We build rail transfer carts to order for foundries, each sold singly to its own site.
Customers keep asking for a short battery cart that takes hot castings from the crane to fettling, so we need one design for it: about 50 a year.

1. Carry 5,000 kg, its centre of gravity within 150 mm of the deck's middle. It may stand on one 250 x 130 mm foot inside the middle 350 mm square; elsewhere it comes on spreaders, laid as you direct.
2. Loads are at up to 400 °C for half an hour, or 150 °C without limit. Shop air reaches 35 °C and carries sand and scale.
3. Loading area at least 1,300 x 950 mm, at most 520 mm above the rail. Only corner fittings may stand higher, by 100 mm.
4. Whole cart within 1,800 x 1,300 mm. Keep 40 mm clear above the rail, wheels and track-end sensing excepted.
5. Track: level 38 kg/m rail, 68 mm heads, 900 mm between them.
6. 0 to 21 m/min, and three hours' travel on a charge. Ratings: 48 V, 1.2 kW. Our 48 V, 30 A chargers stay off the cart.
7. The operator walks alongside, with cordless control and a wired fallback. The cart warns before it moves, and stops at track ends and for obstacles across its full width.
8. Emergency stop within 250 mm, loaded. One failed contact must not defeat it, and a reset must not start the cart.
9. A dead cart can be towed, but its brake can't be left off. The battery comes out on the track without a crane.
10. At most 1,500 kg empty, for the maintenance hoist.
11. Making cost about €9,000, batteries included.
12. We have sheet and plate cutting, folding, welding, machining and painting. Local suppliers cast, forge, cut gears, heat-treat, plate, mould plastics and rubber, and assemble electronics.

---

**What the load asks for**

The empty cart is put at 1,200 kg, so it rolls at 6,200 kg. With the load 150 mm off centre both ways, the worst wheel carries 49.05 x 0.66 x 0.655 + 2.9 = 24 kN. Reaching 0.35 m/s in 2 s takes 6,200 x 0.175 = 1.1 kN. Rolling at an assumed 1 % adds 0.6 kN, so the drive needs 1.7 kN at the rail.

**Design decisions**

1. **Deck: thin brick over insulating board.** A 40 mm rim holds 25 mm firebrick on 15 mm calcium silicate board. The board gives 0.015 / 0.09 = 0.17 m²K/W. Brick alone in the same height, at about 1 W/m K, gives 0.04. The surface lies 465 mm above the rail.

2. **Joists for the single foot.** Five 25 x 50 mm bars, 115 mm apart, span 436 mm between the cross beams under the 10 mm deck plate. One joist with its strip of plate, taking the whole foot, sees 3.8 kN m / 20,500 mm³ = 186 MPa. The joists are S355 bar, which yields at 345 MPa in this thickness; S235 would yield at 225 MPa, only 1.2 times the stress.

3. **Frame: welded flat plate.** Two 15 mm long beams, 10 mm side walls and cross plates hang from the deck. Laser-cut plate needs no dies, which suits 50 carts a year and the cost aim. Eight 8 mm plates form the corner lugs. Crane hooks lift the cart by four ribs behind windows in the side walls. 

4. **Wheels on fixed pins.** Each 250 mm wheel turns on two 22210 bearings, on a 50 mm pin between beam and side wall. At its 47 mm grease groove the pin sees 826 N m / 10,200 mm³ = 81 MPa, before the notch of its cross hole. Three times that, 243 MPa, is far under the 650 MPa at which tempered 42CrMo4 yields. A head and a keeper hold the pin to the long beam alone, so the welded width of the bay doesn't matter. The wheels are sand-cast 42CrMo4, because cutting each from the solid would start with a 58 kg blank.

5. **Gearbox above the axle line.** A gearbox of 118 mm radius on a driven axle 125 mm high would leave 7 mm over the rail. I raise it to a cross shaft at 185 mm, which leaves 67 mm. Pinions of 25 teeth drive 35-tooth gears on two wheels, at 120 mm centres. The grease cases round them reach down to 46 mm; only wheels and limit switches hang lower.

6. **One brushed motor.** A second motor would need its own brake and controller, so one 48 V, 1.2 kW motor drives both wheels through 40 x 1.4 = 56:1.

| Link | Needed | Available |
|---|---|---|
| Motor | 4.2 N m | 7.6 rated, 11.2 peak |
| Rail pull | 1.7 kN | 3.1 rated, 4.5 peak |
| Grip at 0.15, load toward the idle end | 1.7 kN | 3.4 kN |
| Gearbox output, before losses | 168 N m | 400 N m |
| Shaft bearing, if one pinion takes the whole motor peak | 12 kN | 29.6 kN dynamic |

7. **Battery as a side drawer.** A pack lifted out from above would mean taking up the bricks. Four sealed 12 V, 100 Ah lead-acid blocks sit in a tray on acetal strips, and slide out through the left beam and wall on to a pallet truck. Two tapered pins and two bolts hold it. Main fuse and plug are behind a screwed cover at the near end. Lead-acid serves the cost aim.

8. **Heat kept off the equipment.** Rock wool, 25 mm thick, lines the battery bay. Steel sheets with fibre board hang under the deck above control box, receiver and drive. A thermal switch stops the charger at 45 °C.

9. **Control box in the end wall.** A folded steel box with a foam-sealed door keeps dust out. It sheds 32 W through 0.54 m², a rise of about 11 K at 5.5 W/m²K.

10. **Stops.** Buttons on door, far end, pendant and radio lie in two channels on a safety relay, which drops contactor and brake. A separate contact of the relay cuts the controller's key input, in case the contactor welds shut. Reset works only with the contactor open and no direction key closed. The 8 N m spring brake gives 8 x 56 = 448 N m at the wheels. Its release lever springs back when let go. Each end has a laser sensor and a limit switch that cut their own direction only.

**Bought parts**

Bearings, seals, gearbox, brake motor, batteries, switchgear, sensors, insulation, bricks and fasteners.

**Making**

- Frame plates: laser-cut, welded, tapped where needed and painted. Rims, joists and tray rails are sawn from bar.
- Beams: pin bores milled. Axle pads are reamed and welded on last, on a setting bar through both beams.
- Wheels: cast, turned, tempered, ground. Pins: tempered, turned and ground.
- Gears: hobbed, induction-hardened, ground at their seats.
- Bearing sleeves, rings and bosses: turned.
- Box, door, tray, hoods, gear cases: laser-cut and folded.
- Relay board: etched, soldered, varnished.

**Cables**

- Power runs on 10 mm² silicone cable, with neither pole on the frame.
- Two steel conduits in the right side bay pass the battery, power below and signals above.
- The door's cables hang in a U between two clips.

**Assembly and service**

1. Weld the frame upside down. Set the cross-shaft bearings to 120 mm centres by gauge and ream their dowel holes through the beams. Take them off and paint.
2. Fit shields, linings, sounders and sockets.
3. Lift in the drive from below, then the wheels; push in pins, bolt keepers and gear pans.
4. Fit control box, end fittings and cables.
5. Slide in the wired battery pack, close the hatches and lay the deck.

With the cart on stands, motor and each wheel come out alone. The cross shaft comes out only after both driven wheels. Brushes and brake lever are reached by a hatch in the rear wall.

**Check against the brief**

| Need | Verdict |
|---|---|
| 1. Payload and foot | Met, with room for a set-down that presses with 1.85 times the load: one joist that takes it all sees 186 MPa, and S355 yields at 345 MPa. A harder set-down could still bend a joist: a load let go as it touches presses with about twice its weight, which makes 372 MPa. The joists must become 35 mm wide, which brings that to 282 MPa. With S235, at 225 MPa, 1.2 times the load could bend it. Outside the middle the deck has no joists, so the spreaders must lie over the beams |
| 2. Heat | To be tested; the deck plate is estimated to stay under 130 °C |
| 2. Sand and scale | Not shown: hubs, gears and control box are closed, but dust protection for the bought motor and brake must still be specified |
| 3. Loading area | Met: 1,488 x 1,088 mm at 465 mm; lugs 80 mm higher |
| 4. Size and clearance | Met: 1,605 x 1,140 mm over knob, hood and pins; 46 mm clear |
| 5. Track | Met: 4 mm flange play at the root each side |
| 6. Speed and ratings | Met: 1,500 / 56 rpm on 250 mm gives 21 m/min; 48 V, 1.2 kW; the charger stays off, and plugs into a 30 A socket |
| 6. Three hours | To be tested: level travel needs about 7 A, or 21 Ah. Continuous full power, at 31 A, would not last three hours |
| 7. Control, warning, track ends | Met with a bought transmitter and pendant; the sounders start 1 s before the motor. The site's ramps must hold the switches over the last 0.4 m of track, since the cart runs on 350 mm while it slows |
| 7. Obstacles across the full width | Missed: one beam at each end sees only its own line. A safety laser scanner must take its place, with a field wider than the cart and longer than the 350 mm run-on; its position and its share of the €9,000 are to be worked out |
| 8. Stopping distance | To be tested: 112 mm at 3.4 kN grip, plus about 35 mm while the brake sets |
| 8. Failed contact | To be tested: buttons and safety relay have two channels. If the single main contactor welds shut, a held direction key could keep the motor driving, and its 11.2 N m peak beats the 8 N m brake; so the safety relay also cuts the controller's key input. Without torque from the motor, the brake's 448 / 0.125 = 3.6 kN at the rail exceeds the 3.4 kN grip. A trial with the contactor held shut must prove that the controller stops driving |
| 8. Reset | Met by the monitored reset: no direction key may be closed, and the controller starts only from neutral |
| 9. Towing, battery change | Battery change met: the pack slides out 223 mm above the floor, on to a pallet truck with packing on its forks. Towing missed: someone must hold the brake lever through the rear hatch, which keeps an arm inside a moving cart. A straight pull rod must lead from the lever through the left beam to a spring-return grip on the cart's left side; its joint with the swinging lever, its guides and its return spring are to be worked out. A cable could clog with sand and hold the brake off |
| 10. Mass | Met by the estimate, 1,200 kg; to be weighed |
| 11. Cost | Not costed; plate frame, single brushed motor and lead-acid pack serve it, but two safety scanners, one for each end, could overrun it. Suppliers' prices must settle that before release |
| 12. Making | Met: the shop and the local suppliers have every process listed under Making except etching; the electronics supplier must buy in the bare relay board |

Trade-offs, of which the first two stay open:

- At motor peak the gearbox sees up to 11.2 x 40 = 448 N m before losses, against its 400 N m rating. The controller's limit must come down from 46 to 41 A, which holds it to 400 N m.
- Under a lasting 150 °C load the pack is estimated to settle 12 to 18 K above the air, so charging will cut out in a hot shop: at 35 °C the pack reaches 47 to 53 °C. The buyer must say whether the cart can be charged unloaded; if not, the bay needs thicker wool or a fan.
- There is no encoder, so the operator stops the cart by eye.
- Four wheels on a stiff frame load unevenly on poor track: if two carry all, one takes 38 kN and its pin sees 128 MPa.

The model that follows still lacks five changes called for above: the safety scanners, the brake's pull rod, the wider joists, the lower current limit and the dust protection of motor and brake. I won't release it for building until all are in.

design.py (build123d, millimetres) builds the pieces and their assembly, and ends with product, the parts list, where each made piece names the folder of its shop programs. Its other words: bodies: what moves as one, the first standing still; joins: how the copies of a body hold; joints: a tree, each at 0 in the pose drawn; lifts_off: kept on by its weight, or free to be pulled out; stops: copies that meet at the end of a range; loops: pins that close a linkage; couples: gears, screws, belts and cables; springs: their two ends; cables: drawn only; order: each copy with the way it comes from, and how far; show: about six seconds of the product at work; stands: false if it is held, hung or bolted down; mounted: what a wall, door or bench holds; along: threaded on before the wire is fixed; carries: the load of its use; yearly: how many are made in a year; spec: the ratings, loads, sizes and flows of such a product; drives: what moves each axis; tools: tool points with their payload; unit: two parts of one bought reducer or screw. Part 1 of 4:

FILE: design.py
"""Battery rail transfer cart for 5 t, with a firebrick deck.

X runs along the rails, away from the control end. Heights (..._H) count from the rail top.
On an end wall, u runs to the right for someone who faces it.
"""

import math

from build123d import *


# ---- Track: 38 kg/m rail, laid parallel and centred under the cart
RAIL_TALL, RAIL_HEAD, RAIL_FOOT, RAIL_WEB = 134, 68, 114, 13
GAUGE = 900
RAIL_FROM, RAIL_TO = -1500, 3500
RAIL_Y = (GAUGE + RAIL_HEAD) / 2
TRAVEL = (-700, 2700)  # the cart runs as far as the site's track; this is 5 m of it

# ---- Frame
PLATE, THICK = 10, 15
DECK_L, DECK_W, DECK_CORNER = 1500, 1100, 3
SILL_H, UNDER_H = 50, 415  # lower edge of the walls, underside of the deck plate
WALL_X, WALL_Y, END_T = 740, 540, 8  # outer faces of the walls
END_X, SIDE_Y = WALL_X - END_T, WALL_Y - PLATE  # their inner faces
RIM_TALL, RIM_T = 40, 6
STEEL_H = UNDER_H + PLATE
DECK_H = STEEL_H + RIM_TALL
LUG_T, LUG_LEG, LUG_TALL, LUG_H, LUG_EAR = 8, 146, 150, 395, 45
LUG_HOLE, LUG_HOLE_H = 36, 112
AXLE_X, AXLE_H = 470, 125
PAD_L, PAD_TALL = 290, 190  # the weld fillets round the pads aren't drawn
WINDOW_X, WINDOW_H, WINDOW_L, WINDOW_TALL, WINDOW_R = 585, 335, 170, 96, 16
HOOK_X, HOOK_HOLE, HOOK_Y, HOOK_TONGUE = 603, 45, 490, 8
HOOK_RIB_H = 255
HATCH, HATCH_T, HATCH_H, HATCH_PITCH, HATCH_OPENING = 120, 3, 320, 100, 80
STOP_H = 300  # stop button of the far end
SERVICE_U, SERVICE_H, SERVICE_W, SERVICE_TALL = 166, 300, 200, 160  # hatch to the brake's release and the motor's brushes
SERVICE_PITCH = (SERVICE_W - HATCH + HATCH_PITCH, SERVICE_TALL - HATCH + HATCH_PITCH)
AERIAL_U, AERIAL_H, AERIAL_L, AERIAL_THREAD = -120, 320, 60, 12  # on the rear wall
VENT_U, VENT_H, VENT_RINGS, VENT_SLOT, VENT_EYE = 472, 165, (36, 20), 8, 12
SOCKET_U, SOCKET_H, SOCKET_W, SOCKET_TALL, SOCKET_R = -362, 218, 100, 92, 28
BEAM_Y = 343  # inner face of the long beams
BAY_Y = BEAM_Y + THICK
NOTCH_L, NOTCH_H, NOTCH_TALL = 72, 215, 136  # way for socket and leads at the beams' ends
CROSS_X, BOX_BEAM_X, DECK_RIB_X, DECK_RIB_TALL = 218, -545, 480, 70
JOIST_W, JOIST_TALL, JOIST_PITCH, JOISTS = 25, 50, 115, 5  # under the deck's middle, which so bears the 5 t on one brick
CONDUIT_D, CONDUIT_WALL, CONDUIT_L, SIGNAL_H, POWER_H = 40, 2, 490, 230, 120  # two in the right side bay
CONDUIT_Y = (BAY_Y + SIDE_Y) / 2
WELD_FIT = 0.4  # of a piece in the opening that it is welded into
CONDUIT_HOLE = CONDUIT_D + WELD_FIT
AIR_HOLE, AIR_H = 60, 365  # way out for the battery's gas
GROMMET_D, GROMMET_X = 40, 285  # in the beams and one side rib
BAND_W, BAND_T, BAND_HOLE, BAND_LEGS, BAND_REACH = 12, 1.4, 5.3, 3, {15: 15.5, 22: 19}  # P-clips; from the cable to the screw, by size
MOTOR_BUNDLE, BUNDLE_Y = 15, (-160, -30, 120)  # the leads of motor and brake are clipped to the cross beams
RECEIVER_Y, JUNCTION_U, CASE_H, CASE_PITCH = -100, -275, 215, 96  # receiver and junction box

# ---- Deck lining
# For loads up to 400 C for half an hour, or 150 C without limit: the deck plate then stays under 130 C.
BRICK_L, BRICK_W, MORTAR = 230, 114, 1
BRICK_T = 25
BRICKS_ALONG, BRICKS_ACROSS = 6, 9
STRIP_T = 3  # expansion strip
BOARD_T = RIM_TALL - BRICK_T
LINING_L, LINING_W = DECK_L - 2 * RIM_T, DECK_W - 2 * RIM_T
CUT_L = LINING_L - 2 * STRIP_T - BRICKS_ALONG * (BRICK_L + MORTAR)
CUT_W = LINING_W - 2 * STRIP_T - BRICKS_ACROSS * (BRICK_W + MORTAR)

# ---- Wheel; its z runs outward from the flange's back
TREAD_D, FLANGE_D, FLANGE_T, WHEEL_W, ROOT_R = 2 * AXLE_H, 290, 20, 100, 5
FLANGE_LEAN, TREAD_EDGE = 3, 3
FLANGE_PLAY = 4  # at its root; 6 a side where the leaning flange meets the rail
WHEEL_Y = GAUGE / 2 - FLANGE_PLAY - FLANGE_T
NOSE_D, NOSE_Z, HUB_D, HUB_Z = 128, -12, 132, 84
DISH_D, DISH_FLOOR, DISH_MOUTH, DISH_DRAFT = 214, 46, WHEEL_W + 5, 3
BEARING_BORE, BEARING_D, BEARING_W, BEARING_RACE, BEARING_LIP = 50, 90, 23, 60, 79  # 22210
BEARING_Z, BEARING_GAP = 14, 20
SEAL_BORE, SEAL_D, SEAL_W, SEAL_Z = 60, 80, 10, 2  # DIN 3760
JIG_PLAY = 0.2  # of the pin in beam and pad, which are welded in singly
LAND_D = SEAL_BORE - JIG_PLAY  # where the seals run
LIP_D, LIP_Z = 66, 9
SEAT_D = BEARING_D - 0.02  # N7, for an outer ring that turns; shoulder and cap locate it
RING_D, RING_BORE = BEARING_D - 0.3, BEARING_LIP + 1
CAP_D, CAP_T, CAP_SPIGOT, CAP_PCD, CAP_BORE, CAP_SCREWS = HUB_D, 10, 3.7, 112, 64, 6
CAP_PILOT, CAP_SEAT_Z = BEARING_D - 0.1, SEAL_W + 0.3 - CAP_SPIGOT
GEAR_PCD, GEAR_SCREWS, GEAR_SPIGOT = 108, 8, 4
TAP_DEEP, TAP_DRILLED = 13, 17
SLEEVE_BORE, END_PLAY = BEARING_BORE + 0.1, 0.3
INNER_SLEEVE_L = WHEEL_Y + BEARING_Z - BAY_Y - END_PLAY
INNER_COLLAR = (LIP_D + 4, INNER_SLEEVE_L - 4, INNER_SLEEVE_L - 1)  # diameter, from, to; captive behind the hub's lip
MIDDLE_COLLAR = (RING_BORE - 2, 6, BEARING_GAP - 6)  # keeps the sleeve within 1 of the axis while the pin is out
MIDDLE_PORTS = (LAND_D + MIDDLE_COLLAR[0]) / 2
OUTER_RING_Z = BEARING_Z + BEARING_W + BEARING_GAP

# ---- Axle pin; its z runs outward from its inner end
# Its head and its keeper hold the wheel to the long beam alone, so the welded width of the bay doesn't count.
PIN_D, PIN_NOSE_D, PIN_PROUD = BEARING_BORE - 0.04, BEARING_BORE - JIG_PLAY, 15
PIN_Y, PIN_TIP_D, PIN_LEAD = BEAM_Y - 28, 40, 8
PIN_NOSE_L = BAY_Y + 2 - PIN_Y
HEAD_Z, HEAD_FACE_D, HEAD_LEAD = WHEEL_Y + OUTER_RING_Z + BEARING_W - PIN_Y, 57, 4
RELIEF_D, RELIEF_W = BEARING_BORE - 1, 3
WALL_HOLE = SEAL_BORE + 6  # behind the pad, which is welded on last, on a setting bar through both beams
PIN_L = WALL_Y + THICK + PIN_PROUD - PIN_Y
NIPPLE_RECESS, NIPPLE_SUNK, NIPPLE_TAP = 18, 12, 8
GREASE_Z = WHEEL_Y + BEARING_Z + BEARING_W + BEARING_GAP / 2 - PIN_Y
GREASE_WAY, GREASE_END, GREASE_HOLE, GREASE_GROOVE, GROOVE_W = 9, GREASE_Z - 7, 5, 47, 6
O_RING_BORE, O_RING_CORD, O_GROOVE_D, O_GROOVE_W = 45, 2.5, 46, 3.3  # seals the inner sleeve to the pin and holds it still
O_RING_Z = WHEEL_Y + BEARING_Z - 11 - PIN_Y
KEEPER_L, KEEPER_W, KEEPER_PITCH, KEEPER_FLAT = 100, 56, 66, 19
KEEPER_H = 66  # of its bolts: a straight driver passes under motor and gearbox

# ---- Drive
MODULE, GEAR_TEETH, PINION_TEETH, BACKLASH, TOOTH_ROOT = 4, 35, 25, 0.25, 1.7
GEAR_W, PINION_W, MESH_ANGLE = 40, 50, 30
CENTRES = MODULE * (GEAR_TEETH + PINION_TEETH) / 2
SHAFT_X = AXLE_X + CENTRES * math.cos(math.radians(MESH_ANGLE))
SHAFT_H = AXLE_H + CENTRES * math.sin(math.radians(MESH_ANGLE))
SHAFT_BORE, SHAFT_HALF, SHAFT_SLOT = 40, 418, 50
SHAFT_D = SHAFT_BORE - 0.02
PINION_BORE, PINION_Y = 35, 363
JOURNAL_D = PINION_BORE + 0.04  # the pinion is shrunk on, so reversals don't work on its key
CLIP_D, CLIP_SLOT, CLIP_T = 33, 1.6, 1.5  # DIN 471
PINION_KEY, DRIVE_KEY, MOTOR_KEY = (10, 8, 45, 5), (12, 8, 100, 5), (6, 6, 28, 3.5)  # DIN 6885: wide, high, long, sunk
HUB_KEYWAY = 3.3
UNIT_SIDE, UNIT_PITCH, UNIT_FLANGE, UNIT_TALL, UNIT_MIDDLE = 130, 102, 16, 36, 21  # UCF208
UNIT_SEAT, UNIT_RACE, UNIT_RING_W, UNIT_RING_L = 80, 52, 21, 49
DOWEL_D, DOWEL_L, DOWEL_PITCH = 8, 30, 114  # two in each unit keep the gears' centres
GEAR_CASE_X, GEAR_CASE_L, GEAR_CASE_W, GEAR_CASE_T, GEAR_CASE_EAR = 513, 264, 63, 5, 30
GEAR_CASE_H, GEAR_PAN_H, GEAR_CASE_PITCH, GEAR_NIPPLE_X = 250, 46, 304, 46  # top and bottom; the two part at the axle
NOSE_HOLE, UNMESH = NOSE_D + 4, 2 * MODULE + 1  # a wheel backs so far out of mesh before it is lowered
GEARBOX_Y, GEARBOX_W, GEARBOX_R, GEARBOX_NOSE, GEARBOX_WALL, GEARBOX_RATIO = -200, 130, 118, 100, 22, 40
GEARBOX_CENTRES, GEARBOX_BOSS, GEARBOX_PCD, QUILL_D, QUILL_OUT, INPUT_D = 135, 6, 115, 60, 8, 36
COLLAR_D, COLLAR_W = 63, 18  # DIN 705
ARM_L, ARM_R, ARM_EYE, ARM_HOLE = 295, 75, 32, 80
BUSH_D, BUSH_L, BUSH_PIN = 40, 28, 12
BUSH_SEAT = BUSH_D - 0.08
ARM_Y = GEARBOX_Y - GEARBOX_BOSS - THICK / 2
TORQUE_LUG_L, TORQUE_LUG_FOOT, TORQUE_LUG_R = SHAFT_X - ARM_L - CROSS_X - PLATE, 90, 24
MOTOR_X, MOTOR_Y = SHAFT_X - GEARBOX_CENTRES, GEARBOX_Y + GEARBOX_W
MOTOR_D, MOTOR_L, MOTOR_SHAFT, MOTOR_SHAFT_L = 140, 250, 19, 40
MOTOR_FLANGE, MOTOR_FLANGE_T, MOTOR_SPIGOT, MOTOR_PCD = 200, 12, 130, 165  # IEC 80 B5
ARMATURE_D, ARMATURE_Z, COMMUTATOR_D, BRUSH_Z = 84, (50, 170), 50, 200
MOTOR_BOX_Z, MOTOR_BOX_TOP = 130, 112
BRAKE_D, BRAKE_L, BRAKE_PCD, BRAKE_DISC, BRAKE_PLATE, BRAKE_HUB = 103, 43, 90, 7, 6, 30
FAN_Z, COWL_L, BRAKE_LEAD_Z = 298, 78, 26
SERVICE_TURN = 155  # brush cap and release lever point over the cross shaft, at the rear hatch
RELEASE_Z, RELEASE_L, RELEASE_D, RELEASE_SWING, YOKE_D, YOKE_W, YOKE_PIN = 28, 200, 8, 10, 118, 12, 6
YOKE_TAIL, SPRING_Y, SPRING_D, SPRING_WIRE, PEG_D, PEG_L = 20, 54.5, 8, 1, 5.8, 4  # two springs, 28 long when free, throw the lever back
SPRING_L = RELEASE_Z - YOKE_W / 2
MOTOR_NM, MOTOR_PEAK_NM, MOTOR_RPM, EFFICIENCY = 7.64, 11.2, 1500, 0.9
RATIO = GEARBOX_RATIO * GEAR_TEETH / PINION_TEETH

# ---- Battery drawer; it slides out to the left
CELL_L, CELL_W, CELL_TALL, CELL_X, CELL_Y, POST_X, POST_Y, POLE_D, POST_TALL = 330, 172, 215, 91, 167, 55, 135, 20, 10
END_POLE, MID_POLE, POLE_X, LUG_Z = CELL_Y + POST_Y, CELL_Y - POST_Y, CELL_X + POST_X, 6
BOOT_D, BOOT_BORE, BOOT_TALL, SNOUT_D, SNOUT_L = 28, 19.4, 22, 11, 24  # the bore is 3 % under the post
OPENING_W, OPENING_H, OPENING_TOP = 408, 75, 340  # in the left beam and the left wall
BATTERY_DOOR_W, BATTERY_DOOR_TALL, BATTERY_DOOR_H, BATTERY_DOOR_PITCH = 520, 300, 208, (490, 125)
AIR_SLOT, AIR_SLOT_PITCH, AIR_SLOTS = (60, 8), (75, 230), 5
TRAY_RAIL_LEG, TRAY_RAIL_T, TRAY_RAIL_X, TRAY_RAIL_L = 50, 6, OPENING_W / 2 - PLATE, BEAM_Y + WALL_Y
SLIDE_L, SLIDE_W, SLIDE_T, SLIDE_X, SLIDE_SUNK, SLIDE_HEAD = 870, 30, 8, 160, 1, 11.2
SLIDE_SCREWS, TRAY_BOLT_IN = (45, 95), 143  # from the wall's face; the strips are free to grow at their far ends
PACK_Y, TRAY_T, TRAY_W, TRAY_LIP, TRAY_END_TALL, TRAY_END_Y, TRAY_NOSE = 32, 5, 370, 36, 200, 334, 383
TRAY_H = OPENING_H + TRAY_RAIL_T + SLIDE_T
CELL_H = TRAY_H + TRAY_T
GUIDE_X, GUIDE_H, GUIDE_D, GUIDE_HOLE, GUIDE_TIP, GUIDE_L, GUIDE_CONE = 125, CELL_H + 40, 20, 26, 6, 80, 30  # two pins hold the tray's far end in the right beam
GUIDE_NECK, GUIDE_NECK_L = 12, TRAY_T
HANDLE_OUT, HANDLE_R = 60, 20
CLAMP_L, CLAMP_W, CLAMP_TALL, CLAMP_T, ROD_L = 520, 60, 24, 3, 250
THERMAL_Y, THERMAL_X, THERMAL_BODY, THERMAL_TAB = 90, -16, (12, 20, 8), 2  # the charger's cut-out, on the clamp bar
FUSE_H, FUSE_POSTS, FUSE_LINK, FUSE_STUD, FUSE_STUD_L = 260, 61, (81, 22, 2), 8, 20  # ANL
FUSE_FOOT, FUSE_BODY, FUSE_COVER, FUSE_LEAD_Z = (124, 40), (92, 32, 12), (96, 36, 38), 25
PLUG_H, PLUG_L, PLUG_W, PLUG_T, PLUG_TONGUE, PLUG_POLES, PLUG_EARS = 214, 64, 46, 20, 22, 20, 70  # the pack's connector parts here, behind the battery door

# ---- Lining of the battery bay, and heat shields
# Under a deck at 150 C for good, the pack settles 12 to 18 K over the shop's air.
WOOL_T, WOOL_H, END_WOOL_H, END_WOOL_W = 25, 130, 150, 376
WOOL_PIN_D, WOOL_PIN_L, WOOL_PIN_X, WOOL_PIN_H, WOOL_WASHER_D, WOOL_WASHER_T = 4, 28, 88, (170, 280), 30, 0.5
SHIELD_L = {"Heat shield": 170, "Drive shield": 236, "Front shield": 296}
SHIELD_X = {"Heat shield": (-633,), "Drive shield": (354, 611), "Front shield": (-382,)}
SHIELD_PITCH = {"Heat shield": 460, "Drive shield": 560, "Front shield": 460}  # of their bolts, across the cart
SHIELD_W, SHIELD_MARGIN, SHIELD_FIBRE = 2 * BEAM_Y - 10, 25, 12
BOSS_D, SHIELD_DROP = 25, 20

# ---- Control box; its z runs outward from its rim. The door shuts on a foam seal; the walls shed the 32 W inside at a rise of 11 K
SHEET, PANEL = 2, 3
BOX_H, FRAME_W, FRAME_TALL = 230, 500, 290
DOOR_W, DOOR_TALL, DOOR_FACE, DOOR_GAP = 450, 250, 6, 3
DOOR_DEEP, HINGE_U, HINGE_Z, HINGE_PIN, DOOR_SWING = 22, -209, -8, 6, 100
BOX_PROUD = 1  # the box seats on its beam alone, its frame just clear of the wall
BOX_W, BOX_TALL, BOX_DEEP, BOX_SCREW_U, BOX_SCREW_V = 470, 266, WALL_X + BOX_BEAM_X + BOX_PROUD, 130, 80
HINGE_BUSH_D, HINGE_BUSH_NECK, HINGE_BUSH_L, HINGE_BUSH_BORE = 14, 10, 5.5, HINGE_PIN - 0.03
STRIKE_U, STRIKE_V, DOOR_BAR_U = (-178, 212), 116, -187  # the strike's opening, and the bar that seals inside the hinge
FOAM_W, FOAM_T, FOAM_SQUEEZED = 12, 15, 11
GUARD_LEG, GUARD_T, GUARD_L = 3, 1.5, 2 * STRIKE_V - 4  # on the strike's edge at the hinge
DOOR_LOOM, LOOP_DOOR, LOOP_BOX, LOOP_H = 22, (-160, 200), (-90, 272), 124  # the door's cables hang in a U between two clips: u and height
STANDOFF_L, STANDOFF_FLATS, STANDOFF_TAP, STUD_FLANGE = 60, 8, 12, 1
STAY_DOOR, STAY_BOX = (130, 0), (225, -42)  # the stay's two pins, u and z from the hinge
STAY_W, STAY_PIN, STAY_SLOT, STAY_ROOM = 18, 8, 8.4, PANEL + 0.5
POST_D, POST_NECK, POST_COLLAR, E_CLIP_D, E_CLIP_T = 12, 6, 8, 6, 0.7
STAY_V = DOOR_TALL / 2 - SHEET - POST_COLLAR
STAY_BOSS_D, STAY_BOSS_L, RUNNER_D, RUNNER_HEAD, RUNNER_FLATS = 36, BOX_TALL / 2 - SHEET - STAY_V, 16, 6, 13
BUTTON_D, BUTTON_HOLE, GAUGE_D = 22, 22.5, 52
UPPER_H, LOWER_H = 286, 174
CONTROLS = {"isolator": (-130, UPPER_H), "gauge": (-42, UPPER_H), "lamp": (38, UPPER_H), "stop": (122, UPPER_H),
            "pendant": (-130, LOWER_H), "key": (-26, LOWER_H), "speed": (78, LOWER_H)}
LEGEND_W, LEGEND_TALL, LEGEND_T, LEGEND_H = 40, 20, 1, {UPPER_H: 242, LOWER_H: 144}  # a plate under each control
LATCH_U, LATCH_H, LATCH_W, LATCH_L, LATCH_DROP, LATCH_PEG = 195, 260, 28, 86, 28, 50
GLAND_U, GLAND_H, GLAND_D = 207, range(125, 336, 35), 16
BACK_W, BACK_TALL, BACK_T, BACK_STAND, BACK_PITCH = 360, 228, 4, 12, (340, 208)
BACK_Z = BACK_STAND + BACK_T - BOX_DEEP
FOOT_T = 4
GEAR_ON_BACK = {  # middle (u, height), foot, body
    "controller": ((-95, 190), (150, 110), (122, 104, 46)),
    "fuses": ((-134, 303), (86, 44), (58, 40, 20)),
    "contactor": ((-42, 300), (74, 50), (46, 46, 56)),
    "converter": ((45, 305), (86, 60), (58, 58, 28)),
    "safety": ((135, 292), (86, 64), (58, 62, 45))}
BOARD_AT, BOARD_L, BOARD_W, BOARD_PITCH, BOARD_STAND, BOARD_THICK = (82, 194), 180, 120, (85, 110), 12, 1.6
BOARD_HOLES = [(i * BOARD_PITCH[0], j * BOARD_PITCH[1] / 2) for i in (-1, 0, 1) for j in (-1, 1)]
PLUGS = {  # middles of the board's flanged sockets; no two have the same number of ways
    "brake": (-76, 43), "controller": (-44, 43), "contactor": (-10, 43), "supply": (14, 43), "safety": (56, 43),
    "rear": (14, -22), "front": (62, -22), "door": (-56, -43), "pendant": (-1, -43), "radio": (54, -43)}

# ---- Fittings on the end walls
HOOD_U, HOOD_H, HOOD_W, HOOD_TALL, HOOD_L, HOOD_LIP = 312, 192, 80, 60, 60, 16
SENSOR_H, SENSOR_PITCH, SENSOR_L, LEAD_HOLE = 218, 48, 48, 12
BRACKET_U, BRACKET_LEG, BRACKET_T, BRACKET_L, BRACKET_EAR = 380, 38, 4, 355, 15
BRACKET_BOLT_U, BRACKET_BOLT_H, BRACKET_WASHER = 403, (172, 285), (16, 8.4, 1.6)
SWITCH_Z, SWITCH_H, SWITCH_PITCH, SWITCH_T, SWITCH_HOLE = 22, 85, (20, 56), 25, 4.5
SWITCH_LEAD = (322, 160)
SOUNDER_D, SOUNDER_L, SOUNDER_PITCH = 84, 45, 108


def grid(dx, dy, x=0, y=0):
    return [(x + i * dx / 2, y + j * dy / 2) for i in (-1, 1) for j in (-1, 1)]


def pair(dx, x=0, y=0):
    return [(x - dx / 2, y), (x + dx / 2, y)]


def ring(pcd, count, start=0, x=0):
    turns = [math.radians(start + 360 * k / count) for k in range(count)]
    return [(x + pcd / 2 * math.cos(a), pcd / 2 * math.sin(a)) for a in turns]


def foot_holes(long, wide):
    """Screw holes in the foot of an electrical unit, from its middle."""
    return grid(long - 14, wide - 20) if wide > 80 else pair(long - 14)


def sized(d, points):
    return [(x, y, d) for x, y in points]


AXLES = pair(2 * AXLE_X, 0, AXLE_H)
KEEPER_BOLTS = [bolt for x, _ in AXLES for bolt in pair(KEEPER_PITCH, x, KEEPER_H)]
UNIT_DOWELS = pair(DOWEL_PITCH, SHAFT_X, SHAFT_H)
BEAM_GROMMETS = pair(2 * GROMMET_X, 0, SIGNAL_H) + pair(2 * GROMMET_X, 0, POWER_H)
BATTERY_GROMMET = (-GROMMET_X, POWER_H)
BATTERY_DOOR_SCREWS = [screw for k in (-1, 0, 1) for screw in pair(BATTERY_DOOR_PITCH[0], 0, k * BATTERY_DOOR_PITCH[1])]
FUSE_SCREWS = [(x, FUSE_H - CELL_H) for x, _ in foot_holes(*FUSE_FOOT)]
RAIL_TAPS = [(TRAY_RAIL_X - SLIDE_X, s * (TRAY_RAIL_L / 2 - inward), d) for s in (-1, 1) for inward, d in (*zip(SLIDE_SCREWS, (5, 5)), (TRAY_BOLT_IN, 8))]  # alike at both ends: one piece for both sides
WALL_WOOL_PINS = [pin for h in WOOL_PIN_H for pin in pair((JOISTS - 1) * JOIST_PITCH, 0, h)]
ROOF_WOOL_PINS, END_WOOL_PINS = grid(2 * WOOL_PIN_X, (JOISTS - 1) * JOIST_PITCH), pair(2 * WOOL_PIN_X, 0, (END_WOOL_H + OPENING_TOP) / 2)
UNIT_BOLTS = grid(UNIT_PITCH, UNIT_PITCH, SHAFT_X, SHAFT_H)
SENSOR_SCREWS = [(HOOD_U + s * SENSOR_PITCH / 2, SENSOR_H) for s in (-1, 1)]
BRACKET_BOLTS = [(BRACKET_BOLT_U, h) for h in BRACKET_BOLT_H]
SWITCH_SCREWS = grid(*SWITCH_PITCH, SWITCH_Z, SWITCH_H)
BOX_SCREWS = grid(2 * BOX_SCREW_U, 2 * BOX_SCREW_V)
BOX_BOLT_HOLES = sized(7, [(u, BOX_H + v) for u, v in BOX_SCREWS])
GLANDS = [(-GLAND_U, h - BOX_H) for h in GLAND_H] + [(GLAND_U, h - BOX_H) for h in GLAND_H[:6]]
BACK_SCREWS = [(u + a, h - BOX_H + b) for (u, h), foot, _ in GEAR_ON_BACK.values() for a, b in foot_holes(*foot)]
BOARD_SCREWS = [(BOARD_AT[0] + u, BOARD_AT[1] - BOX_H + v) for u, v in BOARD_HOLES]
END_TAPS = sized(5, SENSOR_SCREWS) + sized(8, BRACKET_BOLTS)
TAPS = {  # holes tapped right through flat pieces: x, y, thread
    "Side wall": sized(5, grid(HATCH_PITCH, HATCH_PITCH, 0, HATCH_H)),
    "Battery wall": sized(5, [(x, BATTERY_DOOR_H + v) for x, v in BATTERY_DOOR_SCREWS]),
    "Front wall": END_TAPS,
    "Rear wall": END_TAPS + sized(5, grid(HATCH_PITCH, HATCH_PITCH, 0, STOP_H) + grid(*SERVICE_PITCH, SERVICE_U, SERVICE_H) + pair(CASE_PITCH, JUNCTION_U, CASE_H)),
    **dict.fromkeys(("Long beam", "Battery beam"), sized(10, KEEPER_BOLTS) + sized(14, UNIT_BOLTS)),
    "Cross beam": sized(5, pair(CASE_PITCH, RECEIVER_Y, CASE_H) + [(y, POWER_H + BAND_REACH[MOTOR_BUNDLE]) for y in BUNDLE_Y]),
    "Tray end": sized(4, FUSE_SCREWS),
    "Clamp bar": sized(4, [(0, THERMAL_Y)]),
    "Shield boss": sized(8, [(0, 0)]),
    "Backplate": sized(4, BACK_SCREWS)}
PITCH = {4: 0.7, 5: 0.8, 6: 1, 8: 1.25, 10: 1.5, 14: 2}
ON_FLOOR = (Align.CENTER, Align.CENTER, Align.MIN)
HANGING = (Align.CENTER, Align.CENTER, Align.MAX)
FROM_FOOT = (Align.CENTER, Align.MIN)


# ======== Sketches and shapes that several pieces share

def holes(rows):
    """Round holes from rows of x, y and diameter."""
    with BuildSketch() as sketch:
        for x, y, d in rows:
            with Locations((x, y)):
                Circle(d / 2)
    return sketch.sketch


def half_section(*points):
    """Half the section of a round piece, from points of diameter and z."""
    with BuildSketch(Plane.XZ) as sketch:
        Polygon(*[(d / 2, z) for d, z in points], align=None)
    return sketch.sketch


def sleeve(outer, bore, length, edge=0.5):
    with BuildPart() as part:
        Cylinder(outer / 2, length, align=ON_FLOOR)
        Cylinder(bore / 2, length, align=ON_FLOOR, mode=Mode.SUBTRACT)
        if edge:
            chamfer(part.edges().filter_by(GeomType.CIRCLE), edge)
    return part.part


def block(long, wide, tall):
    with BuildPart() as part:
        Box(long, wide, tall, align=ON_FLOOR)
    return part.part


def link(r0, r1, centres):
    """Two circles on the x axis and the tangents between them."""
    lean = (r0 - r1) / centres
    rise = math.sqrt(1 - lean**2)
    a, b = (r0 * lean, r0 * rise), (centres + r1 * lean, r1 * rise)
    with BuildSketch() as sketch:
        with BuildLine():
            Line(a, b)
            ThreePointArc(b, (centres + r1, 0), (b[0], -b[1]))
            Line((b[0], -b[1]), (a[0], -a[1]))
            ThreePointArc((a[0], -a[1]), (-r0, 0), a)
        make_face()
    return sketch.sketch


def channel(wide, tall, t, plane):
    """Section of a bent U, its back on the x axis; the inside radius is one thickness."""
    with BuildSketch(plane) as sketch:
        RectangleRounded(wide, 4 * tall, 2 * t, align=FROM_FOOT)
        with Locations((0, t)):
            RectangleRounded(wide - 2 * t, 4 * tall, t, align=FROM_FOOT, mode=Mode.SUBTRACT)
        Rectangle(2 * wide, tall, align=FROM_FOOT, mode=Mode.INTERSECT)
    return sketch.sketch


def angle(leg, t, r):
    """Section of a bent angle with its heel at the origin."""
    with BuildSketch() as sketch:
        RectangleRounded(3 * leg, 3 * leg, r + t, align=Align.MIN)
        with Locations((t, t)):
            RectangleRounded(3 * leg, 3 * leg, r, align=Align.MIN, mode=Mode.SUBTRACT)
        Rectangle(leg, leg, align=Align.MIN, mode=Mode.INTERSECT)
    return sketch.sketch


def hat(tall, t):
    """Section of a half of the gear case: a U with its ears turned out."""
    with BuildSketch(Plane.XZ) as sketch:
        add(channel(GEAR_CASE_L, tall - 2 * t, t, Plane.XY))
        with Locations(Location((GEAR_CASE_L / 2 - t, tall), -90)):
            add(angle(GEAR_CASE_EAR + t, t, t))
        mirror(about=Plane.YZ)
    return sketch.sketch


CORNER_GAP = 0.4  # between the flanges of a folded pan; the corners are welded shut, and the welds aren't drawn


def pan(wide, tall, deep):
    """Sheet with four sides folded up along +z."""
    with BuildPart() as part:
        for across, along, plane in ((wide, tall, Plane.XZ), (tall, wide, Plane.YZ)):
            extrude(channel(across, deep, SHEET, plane), along / 2 - 2 * SHEET, both=True)
            with BuildSketch(plane):
                with Locations(((SHEET - across) / 2, 2 * SHEET), ((across - SHEET) / 2, 2 * SHEET)):
                    Rectangle(SHEET, deep - 2 * SHEET, align=FROM_FOOT)
            extrude(amount=along / 2 - SHEET - CORNER_GAP, both=True)
    return part.part


def spur(teeth):
    """Outline of a 20 degree involute gear, with a tooth on +x."""
    pitch, pressure = MODULE * teeth / 2, math.radians(20)
    base, tip, root = pitch * math.cos(pressure), pitch + MODULE, pitch - 1.25 * MODULE
    roll = lambda r: math.tan(a := math.acos(min(base / r, 1))) - a
    half = lambda r: (math.pi * MODULE - 2 * BACKLASH) / (4 * pitch) + roll(pitch) - roll(r)
    polar = lambda r, a: (r * math.cos(a), r * math.sin(a))
    foot = root + TOOTH_ROOT
    radii = [foot + (tip - foot) * k / 10 for k in range(11)]
    step, toe = 2 * math.pi / teeth, half(foot) + TOOTH_ROOT / root
    with BuildSketch() as sketch:
        with BuildLine():
            for a in (k * step for k in range(teeth)):
                for side in (-1, 1):
                    RadiusArc(polar(root, a + side * toe), polar(foot, a + side * half(foot)), -side * TOOTH_ROOT)
                    Spline(*[polar(r, a + side * half(r)) for r in radii])
                ThreePointArc(polar(tip, a - half(tip)), polar(tip, a), polar(tip, a + half(tip)))
                ThreePointArc(polar(root, a + toe), polar(root, a + step / 2), polar(root, a + step - toe))
        make_face()
    return sketch.sketch


# ======== Frame

def make_deck_plate():
    with BuildPart() as plate:
        with BuildSketch():
            RectangleRounded(DECK_L, DECK_W, DECK_CORNER)
        extrude(amount=PLATE)
    return plate.part


def web(long, foot=SILL_H):
    """An upright plate under the deck."""
    with BuildSketch() as sketch:
        with Locations((0, foot)):
            Rectangle(long, UNDER_H - foot, align=FROM_FOOT)
    return sketch.sketch


def battery_opening():
    with BuildSketch() as sketch, Locations((0, OPENING_H)):
        RectangleRounded(OPENING_W, OPENING_TOP - OPENING_H, PLATE, align=FROM_FOOT)
    return sketch.sketch


def side_wall():
    """What both sides have: hook windows, and holes for the axle pins."""
    with BuildSketch() as sketch:
        add(web(2 * WALL_X))
        with Locations((-WINDOW_X, WINDOW_H), (WINDOW_X, WINDOW_H)):
            RectangleRounded(WINDOW_L, WINDOW_TALL, WINDOW_R, mode=Mode.SUBTRACT)
        add(holes(sized(WALL_HOLE, AXLES)), mode=Mode.SUBTRACT)
    return sketch.sketch


def make_side_wall():
    with BuildPart() as wall:
        with BuildSketch():
            add(side_wall())
            with Locations((0, HATCH_H)):
                RectangleRounded(HATCH_OPENING, HATCH_OPENING, PLATE, mode=Mode.SUBTRACT)
            add(holes(TAPS["Side wall"]), mode=Mode.SUBTRACT)
        extrude(amount=PLATE)
    return wall.part


def make_battery_wall():
    with BuildPart() as wall:
        with BuildSketch():
            add(side_wall())
            add(battery_opening(), mode=Mode.SUBTRACT)
            add(holes(TAPS["Battery wall"]), mode=Mode.SUBTRACT)
        extrude(amount=PLATE)
    return wall.part


def end_wall():
    """What both ends have: sounder vents, and holes for the leads of sensor and limit switch."""
    with BuildSketch() as vent:
        for r in VENT_RINGS:
            Circle(r + VENT_SLOT / 2)
            Circle(r - VENT_SLOT / 2, mode=Mode.SUBTRACT)
        for turn in (45, 135):
            Rectangle(3 * VENT_RINGS[0], VENT_SLOT, rotation=turn, mode=Mode.SUBTRACT)
        Circle(VENT_EYE / 2)
    with BuildSketch() as sketch:
        add(web(2 * SIDE_Y))
        with Locations((-VENT_U, VENT_H), (VENT_U, VENT_H)):
            add(vent.sketch, mode=Mode.SUBTRACT)
        add(holes(sized(LEAD_HOLE, [(HOOD_U, SENSOR_H), SWITCH_LEAD])), mode=Mode.SUBTRACT)
    return sketch.sketch


def make_front_wall():
    with BuildPart() as wall:
        with BuildSketch():
            add(end_wall())
            with Locations((0, BOX_H)):
                Rectangle(BOX_W + 6, BOX_TALL + 10, mode=Mode.SUBTRACT)
            with Locations((SOCKET_U, SOCKET_H)):
                RectangleRounded(SOCKET_W, SOCKET_TALL, SOCKET_R, mode=Mode.SUBTRACT)
            add(holes(TAPS["Front wall"]), mode=Mode.SUBTRACT)
        extrude(amount=END_T)
    return wall.part


def make_rear_wall():
    with BuildPart() as wall:
        with BuildSketch():
            add(end_wall())
            with Locations((0, STOP_H)):
                RectangleRounded(HATCH_OPENING, HATCH_OPENING, PLATE, mode=Mode.SUBTRACT)
            with Locations((SERVICE_U, SERVICE_H)):
                RectangleRounded(SERVICE_W - HATCH + HATCH_OPENING, SERVICE_TALL - HATCH + HATCH_OPENING, PLATE, mode=Mode.SUBTRACT)
            add(holes([(AERIAL_U, AERIAL_H, AERIAL_THREAD + 0.5)] + TAPS["Rear wall"]), mode=Mode.SUBTRACT)
        extrude(amount=END_T)
    return wall.part


def long_beam():
    """What both beams have: seats for the axle pins and the cross shaft."""
    with BuildSketch() as sketch:
        add(web(2 * END_X))
        with Locations((-END_X, NOTCH_H), (END_X, NOTCH_H)):
            RectangleRounded(2 * NOTCH_L, NOTCH_TALL, THICK, mode=Mode.SUBTRACT)
        with Locations((SHAFT_X, SILL_H)):  # the cross shaft comes up this slot
            SlotCenterToCenter(2 * (SHAFT_H - SILL_H), SHAFT_SLOT, rotation=90, mode=Mode.SUBTRACT)
        add(holes(sized(BEARING_BORE, AXLES) + sized(DOWEL_D, UNIT_DOWELS) + TAPS["Long beam"]), mode=Mode.SUBTRACT)  # the dowel holes are reamed together with the flange unit's
    return sketch.sketch


def make_long_beam():
    with BuildPart() as beam:
        with BuildSketch():
            add(long_beam())
            add(holes(sized(GROMMET_D, BEAM_GROMMETS) + sized(GUIDE_HOLE, pair(2 * GUIDE_X, 0, GUIDE_H))), mode=Mode.SUBTRACT)
        extrude(amount=THICK)
    return beam.part


def make_battery_beam():
    """The left beam; over the opening it works with the deck plate, and the sill ties it below."""
    with BuildPart() as beam:
        with BuildSketch():
            add(long_beam())
            add(battery_opening(), mode=Mode.SUBTRACT)
            add(holes([(*BATTERY_GROMMET, GROMMET_D)]), mode=Mode.SUBTRACT)
        extrude(amount=THICK)
    return beam.part


def make_cross_beam():
    with BuildPart() as beam:
        with BuildSketch():
            add(web(2 * BEAM_Y))
            add(holes(TAPS["Cross beam"]), mode=Mode.SUBTRACT)
        extrude(amount=PLATE)
    return beam.part


def make_box_beam():
    with BuildPart() as beam:
        with BuildSketch():
            add(web(2 * BEAM_Y))
            with GridLocations(2 * GLAND_U + 90, 0, 2, 1), Locations((0, BOX_H)):  # glands and leads pass here
                RectangleRounded(134, 250, 20, mode=Mode.SUBTRACT)
            add(holes(BOX_BOLT_HOLES), mode=Mode.SUBTRACT)
        extrude(amount=PLATE)
    return beam.part


def make_deck_rib():
    return block(2 * BEAM_Y, PLATE, DECK_RIB_TALL)


def make_deck_joist():
    return block(2 * CROSS_X, JOIST_W, JOIST_TALL)


def make_side_rib():
    with BuildPart() as rib:
        with BuildSketch():
            add(web(SIDE_Y - BAY_Y))
            add(holes([(0, AIR_H, AIR_HOLE), (0, SIGNAL_H, CONDUIT_HOLE), (0, POWER_H, CONDUIT_HOLE)]), mode=Mode.SUBTRACT)
        extrude(amount=PLATE)
    return rib.part


def make_hook_rib():
    """A crane hook goes through the side window into this rib's eye; x is the cart's y."""
    with BuildPart() as rib:
        with BuildSketch():
            with Locations(((BAY_Y + SIDE_Y) / 2, 0)):
                add(web(SIDE_Y - BAY_Y, HOOK_RIB_H))
            with Locations((SIDE_Y, WINDOW_H)):
                Rectangle(2 * HOOK_TONGUE, WINDOW_TALL - 0.6)
            add(holes([(HOOK_Y, WINDOW_H, HOOK_HOLE)]), mode=Mode.SUBTRACT)
        extrude(amount=PLATE)
    return rib.part


def make_axle_pad():
    with BuildPart() as pad:
        with BuildSketch():
            with Locations((0, SILL_H - AXLE_H)):
                RectangleRounded(PAD_L, PAD_TALL, 3, align=FROM_FOOT)
            Circle(SEAL_BORE / 2, mode=Mode.SUBTRACT)
        extrude(amount=THICK)
    return pad.part


def make_long_rim():
    return block(DECK_L, RIM_T, RIM_TALL)


def make_short_rim():
    return block(LINING_W, RIM_T, RIM_TALL)


def lug_plate(start):
    """Drawn from the outer corner of the two plates that are welded into a lug."""
    with BuildPart() as lug:
        with BuildSketch() as sketch:
            with Locations((start, 0)):
                Rectangle(LUG_LEG - start, LUG_TALL, align=Align.MIN)
            fillet(sketch.vertices().group_by(Axis.Y)[-1].sort_by(Axis.X)[-1], LUG_EAR)
            add(holes([(LUG_LEG / 2, LUG_HOLE_H, LUG_HOLE)]), mode=Mode.SUBTRACT)
        extrude(amount=LUG_T)
    return lug.part


def make_corner_lug():
    return lug_plate(0)


def make_end_lug():
    return lug_plate(LUG_T)


def make_tray_rail():
    """Angle bar; its flat leg lies along x."""
    with BuildPart() as rail:
        with BuildSketch():
            Rectangle(TRAY_RAIL_LEG, TRAY_RAIL_T, align=Align.MIN)
            Rectangle(TRAY_RAIL_T, TRAY_RAIL_LEG, align=Align.MIN)
        extrude(amount=TRAY_RAIL_L / 2, both=True)
        extrude(Plane.XZ * holes(RAIL_TAPS), -TRAY_RAIL_T, mode=Mode.SUBTRACT)
    return rail.part


def make_torque_lug():
    with BuildPart() as lug:
        with BuildSketch():
            add(link(TORQUE_LUG_FOOT / 2, TORQUE_LUG_R, TORQUE_LUG_L))
            Rectangle(TORQUE_LUG_FOOT, 2 * TORQUE_LUG_FOOT, align=(Align.MAX, Align.CENTER), mode=Mode.SUBTRACT)
            add(holes([(TORQUE_LUG_L, 0, BUSH_PIN + 1.5)]), mode=Mode.SUBTRACT)
        extrude(amount=PLATE)
    return lug.part


def make_shield_boss():
    with BuildPart() as boss:
        Cylinder(BOSS_D / 2, SHIELD_DROP, align=ON_FLOOR)
        chamfer(boss.edges().group_by(Axis.Z)[-1], 0.5)
        extrude(holes(TAPS["Shield boss"]), SHIELD_DROP, mode=Mode.SUBTRACT)
    return boss.part


def make_conduit():
    return sleeve(CONDUIT_D, CONDUIT_D - 2 * CONDUIT_WALL, CONDUIT_L, 0)


def hatch(wide, tall, pitch, more=()):
    with BuildPart() as plate:
        with BuildSketch():
            RectangleRounded(wide, tall, 4)
            add(holes([*sized(5.5, grid(*pitch)), *more]), mode=Mode.SUBTRACT)
        extrude(amount=HATCH_T)
    return plate.part


def make_side_hatch():
    return hatch(HATCH, HATCH, (HATCH_PITCH, HATCH_PITCH))


def make_stop_plate():
    return hatch(HATCH, HATCH, (HATCH_PITCH, HATCH_PITCH), [(0, 0, BUTTON_HOLE)])


def make_service_hatch():
    return hatch(SERVICE_W, SERVICE_TALL, SERVICE_PITCH)


def make_battery_door():
    """Air comes in by the lower slots, and leaves with the pack's gas by the upper ones."""
    with BuildPart() as door:
        with BuildSketch():
            RectangleRounded(BATTERY_DOOR_W, BATTERY_DOOR_TALL, 4)
            add(holes(sized(5.5, BATTERY_DOOR_SCREWS)), mode=Mode.SUBTRACT)
            with GridLocations(*AIR_SLOT_PITCH, AIR_SLOTS, 2):
                SlotOverall(*AIR_SLOT, mode=Mode.SUBTRACT)
        extrude(amount=HATCH_T)
    return door.part


# ======== Wheels and drive

def dish():
    """Cast hollow between hub and rim."""
    with BuildSketch(Plane.XZ) as sketch:
        Polygon((HUB_D / 2, DISH_MOUTH), (HUB_D / 2 + DISH_DRAFT, DISH_FLOOR), (DISH_D / 2 - DISH_DRAFT, DISH_FLOOR), (DISH_D / 2, DISH_MOUTH), align=None)
        fillet([v for v in sketch.vertices() if v.Y < DISH_FLOOR + 1], 10)
    return sketch.sketch


def make_wheel():
    with BuildPart() as wheel:
        with BuildSketch(Plane.XZ) as section:
            with BuildLine():
                Polyline(*[(d / 2, z) for d, z in (
                    (SEAL_D + 2, NOSE_Z), (NOSE_D, NOSE_Z), (NOSE_D, 0), (FLANGE_D, 0), (FLANGE_D, FLANGE_T - FLANGE_LEAN), (TREAD_D, FLANGE_T),
                    (TREAD_D, WHEEL_W - TREAD_EDGE), (TREAD_D - 2 * TREAD_EDGE, WHEEL_W), (DISH_D - 20, WHEEL_W), (DISH_D - 20, HUB_Z),
                    (SEAT_D + 2, HUB_Z), (SEAT_D, HUB_Z - 1), (SEAT_D, BEARING_Z), (RING_BORE, BEARING_Z), (RING_BORE, LIP_Z),
                    (LIP_D, LIP_Z), (LIP_D, SEAL_Z), (SEAL_D, SEAL_Z), (SEAL_D, NOSE_Z + 1))], close=True)
            make_face()
            fillet([v for v in section.vertices() if v.X > FLANGE_D / 2 - 1 or abs(v.Y - FLANGE_T) < 0.01], ROOT_R)
        revolve(axis=Axis.Z)
        revolve(dish(), Axis.Z, mode=Mode.SUBTRACT)
        for pcd, count, z, way in ((CAP_PCD, CAP_SCREWS, HUB_Z, -1), (GEAR_PCD, GEAR_SCREWS, NOSE_Z, 1)):
            with Locations(*[Location((x, y, z), (90 + 90 * way, 0, 0)) for x, y in ring(pcd, count)]):
                Cylinder(4, TAP_DEEP, align=HANGING, mode=Mode.SUBTRACT)
                Cylinder(3.4, TAP_DRILLED, align=HANGING, mode=Mode.SUBTRACT)
    return wheel.part


def make_hub_cap():
    with BuildPart() as cap:
        revolve(half_section((SEAL_D + 2, -CAP_SPIGOT), (CAP_PILOT - 1, -CAP_SPIGOT), (CAP_PILOT, 0.5 - CAP_SPIGOT), (CAP_PILOT, 0), (CAP_D, 0), (CAP_D, CAP_T - 1),
                             (CAP_D - 2, CAP_T), (CAP_BORE, CAP_T), (CAP_BORE, CAP_SEAT_Z), (SEAL_D, CAP_SEAT_Z), (SEAL_D, 1 - CAP_SPIGOT)), Axis.Z)
        extrude(holes(sized(9, ring(CAP_PCD, CAP_SCREWS))), CAP_T, mode=Mode.SUBTRACT)
    return cap.part


def make_distance_ring():
    return sleeve(RING_D, RING_BORE, BEARING_GAP)


def collared_sleeve(length, collar):
    d, start, end = collar
    with BuildPart() as part:
        add(sleeve(LAND_D, SLEEVE_BORE, length))
        with Locations((0, 0, start)):
            add(sleeve(d, SLEEVE_BORE, end - start, 0))
    return part.part


def make_inner_sleeve():
    return collared_sleeve(INNER_SLEEVE_L, INNER_COLLAR)


def make_middle_sleeve():
    """Grease comes out through its collar, and goes to both bearings."""
    with BuildPart() as part:
        add(collared_sleeve(BEARING_GAP, MIDDLE_COLLAR))
        with Locations((0, 0, BEARING_GAP / 2)):
            Cylinder(GREASE_HOLE / 2, RING_D, rotation=(0, 90, 0), mode=Mode.SUBTRACT)
        extrude(holes(sized(GREASE_HOLE + 1, pair(MIDDLE_PORTS))), BEARING_GAP, mode=Mode.SUBTRACT)
    return part.part


KEEPER_Z = BEAM_Y - PLATE / 2 - PIN_Y  # middle of the keeper's slot
KEEPER_SLOT = PLATE + 1


def make_axle_pin():
    floor = PIN_L - NIPPLE_SUNK
    with BuildPart() as pin:
        revolve(half_section((0, 0), (PIN_TIP_D, 0), (PIN_NOSE_D, PIN_LEAD), (PIN_NOSE_D, PIN_NOSE_L), (PIN_D, PIN_NOSE_L + 1), (PIN_D, HEAD_Z),
                             (HEAD_FACE_D, HEAD_Z), (LAND_D, HEAD_Z + HEAD_LEAD), (LAND_D, PIN_L - 2), (LAND_D - 4, PIN_L),
                             (NIPPLE_RECESS, PIN_L), (NIPPLE_RECESS, floor), (10, floor), (10, floor - NIPPLE_TAP),
                             (GREASE_WAY, floor - NIPPLE_TAP), (GREASE_WAY, GREASE_END + 2.7), (0, GREASE_END)), Axis.Z)
        for d, wide, z in ((O_GROOVE_D, O_GROOVE_W, O_RING_Z), (GREASE_GROOVE, GROOVE_W, GREASE_Z), (RELIEF_D, RELIEF_W, HEAD_Z - RELIEF_W / 2)):
            with BuildSketch(Plane.XZ), Locations((d / 2, z)):
                Rectangle(PLATE, wide, align=(Align.MIN, Align.CENTER))
            revolve(axis=Axis.Z, mode=Mode.SUBTRACT)
        with Locations((KEEPER_FLAT, 0, KEEPER_Z)):
            Box(PIN_D, PIN_D, KEEPER_SLOT, align=(Align.MIN, Align.CENTER, Align.CENTER), mode=Mode.SUBTRACT)
        with Locations((0, 0, GREASE_Z)):
            Cylinder(GREASE_HOLE / 2, PIN_D, rotation=(0, 90, 0), align=ON_FLOOR, mode=Mode.SUBTRACT)
    return pin.part


def make_keeper():
    """It lies under the pin, and x runs up from its bolts."""
    with BuildPart() as keeper:
        with BuildSketch():
            with Locations((AXLE_H - KEEPER_FLAT - 0.2 - KEEPER_H, 0)):
                RectangleRounded(KEEPER_W, KEEPER_L, 3, align=(Align.MAX, Align.CENTER))
            add(holes(sized(11, [(0, -KEEPER_PITCH / 2), (0, KEEPER_PITCH / 2)])), mode=Mode.SUBTRACT)
        extrude(amount=PLATE)
    return keeper.part


GEAR_PILOT, PILOT_ROOT = SEAL_D - 0.04, 0.8

def make_wheel_gear():
    with BuildPart() as gear:
        extrude(spur(GEAR_TEETH), GEAR_W, dir=(0, 0, 1))
        with Locations((0, 0, GEAR_W)):
            Cylinder(GEAR_PILOT / 2, GEAR_SPIGOT, align=ON_FLOOR)
        chamfer(gear.edges().group_by(Axis.Z)[-1], 0.5)
        fillet(gear.edges().filter_by(lambda e: e.is_closed).sort_by(Axis.Z)[0], PILOT_ROOT)
        extrude(holes([(0, 0, CAP_BORE), *sized(9, ring(GEAR_PCD, GEAR_SCREWS))]), GEAR_W + GEAR_SPIGOT, mode=Mode.SUBTRACT)
    return gear.part


def keyed_bore(d, key, over=HUB_KEYWAY):
    """A bore with its keyway on +x."""
    with BuildSketch() as sketch:
        Circle(d / 2)
        Rectangle(d / 2 + over, key[0], align=(Align.MIN, Align.CENTER))
    return sketch.sketch


def make_pinion():
    with BuildPart() as pinion:
        extrude(spur(PINION_TEETH), PINION_W, dir=(0, 0, 1))
        Cylinder(PINION_BORE / 2, PINION_W, align=ON_FLOOR, mode=Mode.SUBTRACT)
        chamfer(pinion.edges().filter_by(lambda e: e.is_closed), 0.8)
        extrude(keyed_bore(PINION_BORE, PINION_KEY), PINION_W, mode=Mode.SUBTRACT)
    return pinion.part


SHAFT_KEYS = [(PINION_KEY, PINION_BORE, s * (PINION_Y + PINION_W / 2)) for s in (-1, 1)] + [(DRIVE_KEY, SHAFT_BORE, GEARBOX_Y + GEARBOX_W / 2)]
CLIP_Y = PINION_Y + PINION_W + 0.1


def keyway(key, d, z):
    """Floor of a keyway on the +x side of a shaft along z."""
    return Plane(origin=(d / 2 - key[3], 0, z), x_dir=(0, 0, 1), z_dir=(1, 0, 0))


def make_cross_shaft():
    end = [(SHAFT_D, PINION_Y - 1), (SHAFT_D - 1, PINION_Y), (JOURNAL_D, PINION_Y), (JOURNAL_D, CLIP_Y), (CLIP_D, CLIP_Y), (CLIP_D, CLIP_Y + CLIP_SLOT),
           (JOURNAL_D, CLIP_Y + CLIP_SLOT), (JOURNAL_D, SHAFT_HALF - 0.5), (JOURNAL_D - 1, SHAFT_HALF), (0, SHAFT_HALF)]
    with BuildPart() as shaft:
        revolve(half_section(*[(d, -z) for d, z in end[::-1]], *end), Axis.Z)
        for key, d, z in SHAFT_KEYS:
            with BuildSketch(keyway(key, d, z)):
                SlotOverall(key[2], key[0])
            extrude(amount=key[1], mode=Mode.SUBTRACT)
    return shaft.part


ARM_BOLTS = ring(GEARBOX_PCD, 4, 45)
MOTOR_BOLTS = ring(MOTOR_PCD, 4, 45)


def make_torque_arm():
    with BuildPart() as arm:
        with BuildSketch():
            add(link(ARM_R, ARM_EYE, ARM_L))
            add(holes([(0, 0, ARM_HOLE), (ARM_L, 0, BUSH_SEAT), *sized(11, ARM_BOLTS)]), mode=Mode.SUBTRACT)
        extrude(amount=THICK)
    return arm.part


GEAR_CASE_TALL, GEAR_PAN_TALL, GEAR_PAN_W = GEAR_CASE_H - AXLE_H, AXLE_H - GEAR_PAN_H, GEAR_CASE_W - SHEET
GEAR_CASE_BOLTS, GEAR_PAN_SLOT = pair(GEAR_CASE_PITCH), (10, 6.6)


def make_gear_case():
    """The upper half, welded to the long beam; its nipple drops grease on the pinion."""
    with BuildPart() as case:
        extrude(hat(GEAR_CASE_TALL, GEAR_CASE_T), GEAR_CASE_W / 2, both=True)
        extrude(holes([(GEAR_NIPPLE_X, 0, 10), *sized(6, GEAR_CASE_BOLTS)]), GEAR_CASE_TALL, mode=Mode.SUBTRACT)
    return case.part


def make_gear_pan():
    with BuildPart() as part:
        extrude(hat(GEAR_PAN_TALL, SHEET), GEAR_PAN_W / 2, both=True)
        with BuildSketch(), Locations(*GEAR_CASE_BOLTS):
            SlotOverall(*GEAR_PAN_SLOT, rotation=90)
        extrude(amount=GEAR_PAN_TALL, mode=Mode.SUBTRACT)
    return part.part


def gear_case_side(tall, r, notch):
    """Drawn from the axle, up or down by tall; the wheel's flange covers the gap round its nose."""
    with BuildPart() as side:
        with BuildSketch() as sketch:
            with Locations((GEAR_CASE_X - AXLE_X, tall / 2)):
                Rectangle(GEAR_CASE_L, abs(tall))
            fillet([v for v in sketch.vertices() if abs(v.Y) > 1], r)
            add(notch, mode=Mode.SUBTRACT)
        extrude(amount=SHEET)
    return side.part


def make_gear_case_side():
    return gear_case_side(GEAR_CASE_TALL, 2 * GEAR_CASE_T, link(NOSE_HOLE / 2, NOSE_HOLE / 2, UNMESH).rotate(Axis.Z, 180 + MESH_ANGLE))


def make_gear_pan_side():
    return gear_case_side(-GEAR_PAN_TALL, 2 * SHEET, holes([(0, 0, NOSE_HOLE)]))


# ======== Battery drawer and heat shields

TRAY_BOLTS = pair(2 * SLIDE_X, 0, WALL_Y - TRAY_BOLT_IN - PACK_Y)
RODS = [(0, -CELL_Y), (0, CELL_Y)]
GUIDES = pair(2 * GUIDE_X, 0, GUIDE_H - CELL_H)
TRAY_HOLES = sized(10, TRAY_BOLTS) + sized(9, RODS)
TRAY_BACK = TRAY_END_Y + TRAY_T


def make_slide_strip():
    """x runs in from the wall's face; the tray rides up its bevelled end."""
    with BuildPart() as strip:
        with BuildSketch(Plane.XZ):
            Polygon((0, 0), (SLIDE_L, 0), (SLIDE_L, SLIDE_T), (SLIDE_T, SLIDE_T), align=None)
        extrude(amount=SLIDE_W / 2, both=True)
        with Locations(*[(x, 0, SLIDE_T) for x in SLIDE_SCREWS]):
            CounterSinkHole(2.75, SLIDE_HEAD / 2 + SLIDE_SUNK, counter_sink_angle=90)
        extrude(holes([(TRAY_BOLT_IN, 0, 9)]), SLIDE_T, mode=Mode.SUBTRACT)
    return strip.part


def make_battery_tray():
    with BuildPart() as tray:
        extrude(channel(TRAY_W, TRAY_LIP, TRAY_T, Plane.XZ.offset(TRAY_BACK)), TRAY_BACK + TRAY_NOSE, dir=(0, 1, 0))
        extrude(holes(TRAY_HOLES), TRAY_T, mode=Mode.SUBTRACT)
    return tray.part


def make_tray_end():
    """The far one takes the guide pins, the near one the handle and the main fuse."""
    with BuildPart() as end:
        with BuildSketch():
            RectangleRounded(TRAY_W - 2 * TRAY_T - WELD_FIT, TRAY_END_TALL, TRAY_T, align=FROM_FOOT)
            add(holes(sized(GUIDE_NECK + WELD_FIT, GUIDES) + TAPS["Tray end"]), mode=Mode.SUBTRACT)
        extrude(amount=TRAY_T)
    return end.part


def make_guide_pin():
    with BuildPart() as pin:
        revolve(half_section((0, -GUIDE_NECK_L), (GUIDE_NECK, -GUIDE_NECK_L), (GUIDE_NECK, 0), (GUIDE_D, 0), (GUIDE_D, GUIDE_L - GUIDE_CONE), (GUIDE_TIP, GUIDE_L), (0, GUIDE_L)), Axis.Z)
    return pin.part


def make_tray_handle():
    with BuildPart() as grip:
        with BuildLine(Plane.XZ) as path:
            FilletPolyline((-GUIDE_X, 0), (-GUIDE_X, HANDLE_OUT), (GUIDE_X, HANDLE_OUT), (GUIDE_X, 0), radius=HANDLE_R)
        sweep(holes([(-GUIDE_X, 0, GUIDE_NECK)]), path.line)
    return grip.part


def make_clamp_bar():
    with BuildPart() as bar:
        extrude(channel(CLAMP_W, CLAMP_TALL, CLAMP_T, Plane.XZ), CLAMP_L / 2, both=True)
        extrude(holes(sized(9, RODS) + TAPS["Clamp bar"]), CLAMP_T, mode=Mode.SUBTRACT)
    return bar.part


def shield_bolts(name):
    return grid(SHIELD_L[name] - 2 * SHIELD_MARGIN, SHIELD_PITCH[name])


def shield(name, hole=11, t=SHEET):
    with BuildPart() as sheet:
        with BuildSketch():
            RectangleRounded(SHIELD_L[name], SHIELD_W, 6)
            add(holes(sized(hole, shield_bolts(name))), mode=Mode.SUBTRACT)
        extrude(amount=t)
    return sheet.part


def make_heat_shield():
    return shield("Heat shield")


def make_drive_shield():
    return shield("Drive shield")


def make_front_shield():
    return shield("Front shield")


def fibre_board(name):
    return shield(name, BOSS_D + 10, SHIELD_FIBRE)


WOOL_TOP = UNDER_H - JOIST_TALL
WOOL = {  # width, lower edge, upper edge and pins of each slab
    "Wall lining": (2 * BEAM_Y, WOOL_H, WOOL_TOP, WALL_WOOL_PINS),
    "Roof lining": (2 * (CROSS_X - WOOL_T), -BEAM_Y, BEAM_Y, ROOF_WOOL_PINS),
    "End lining": (END_WOOL_W, END_WOOL_H, WOOL_TOP - WOOL_T, END_WOOL_PINS)}


def wool_slab(name):
    wide, low, high, pins = WOOL[name]
    with BuildPart() as slab:
        with BuildSketch():
            with Locations((0, low)):
                Rectangle(wide, high - low, align=FROM_FOOT)
            add(holes(sized(WOOL_PIN_D + 2, pins)), mode=Mode.SUBTRACT)
        extrude(amount=WOOL_T)
    return slab.part


# ======== Control box and fittings

CLINCH_HOLE, STANDOFF_HOLE = 8.7, 4.2
HINGE_SEAT, HINGE_EYE, POST_SEAT, RUNNER_HOLE = HINGE_BUSH_NECK + 0.3, HINGE_PIN + 0.4, POST_NECK + 0.3, 5.5
BOX_HOLES = sized(GLAND_D + 0.5, GLANDS) + sized(CLINCH_HOLE, BOX_SCREWS + grid(*BACK_PITCH))
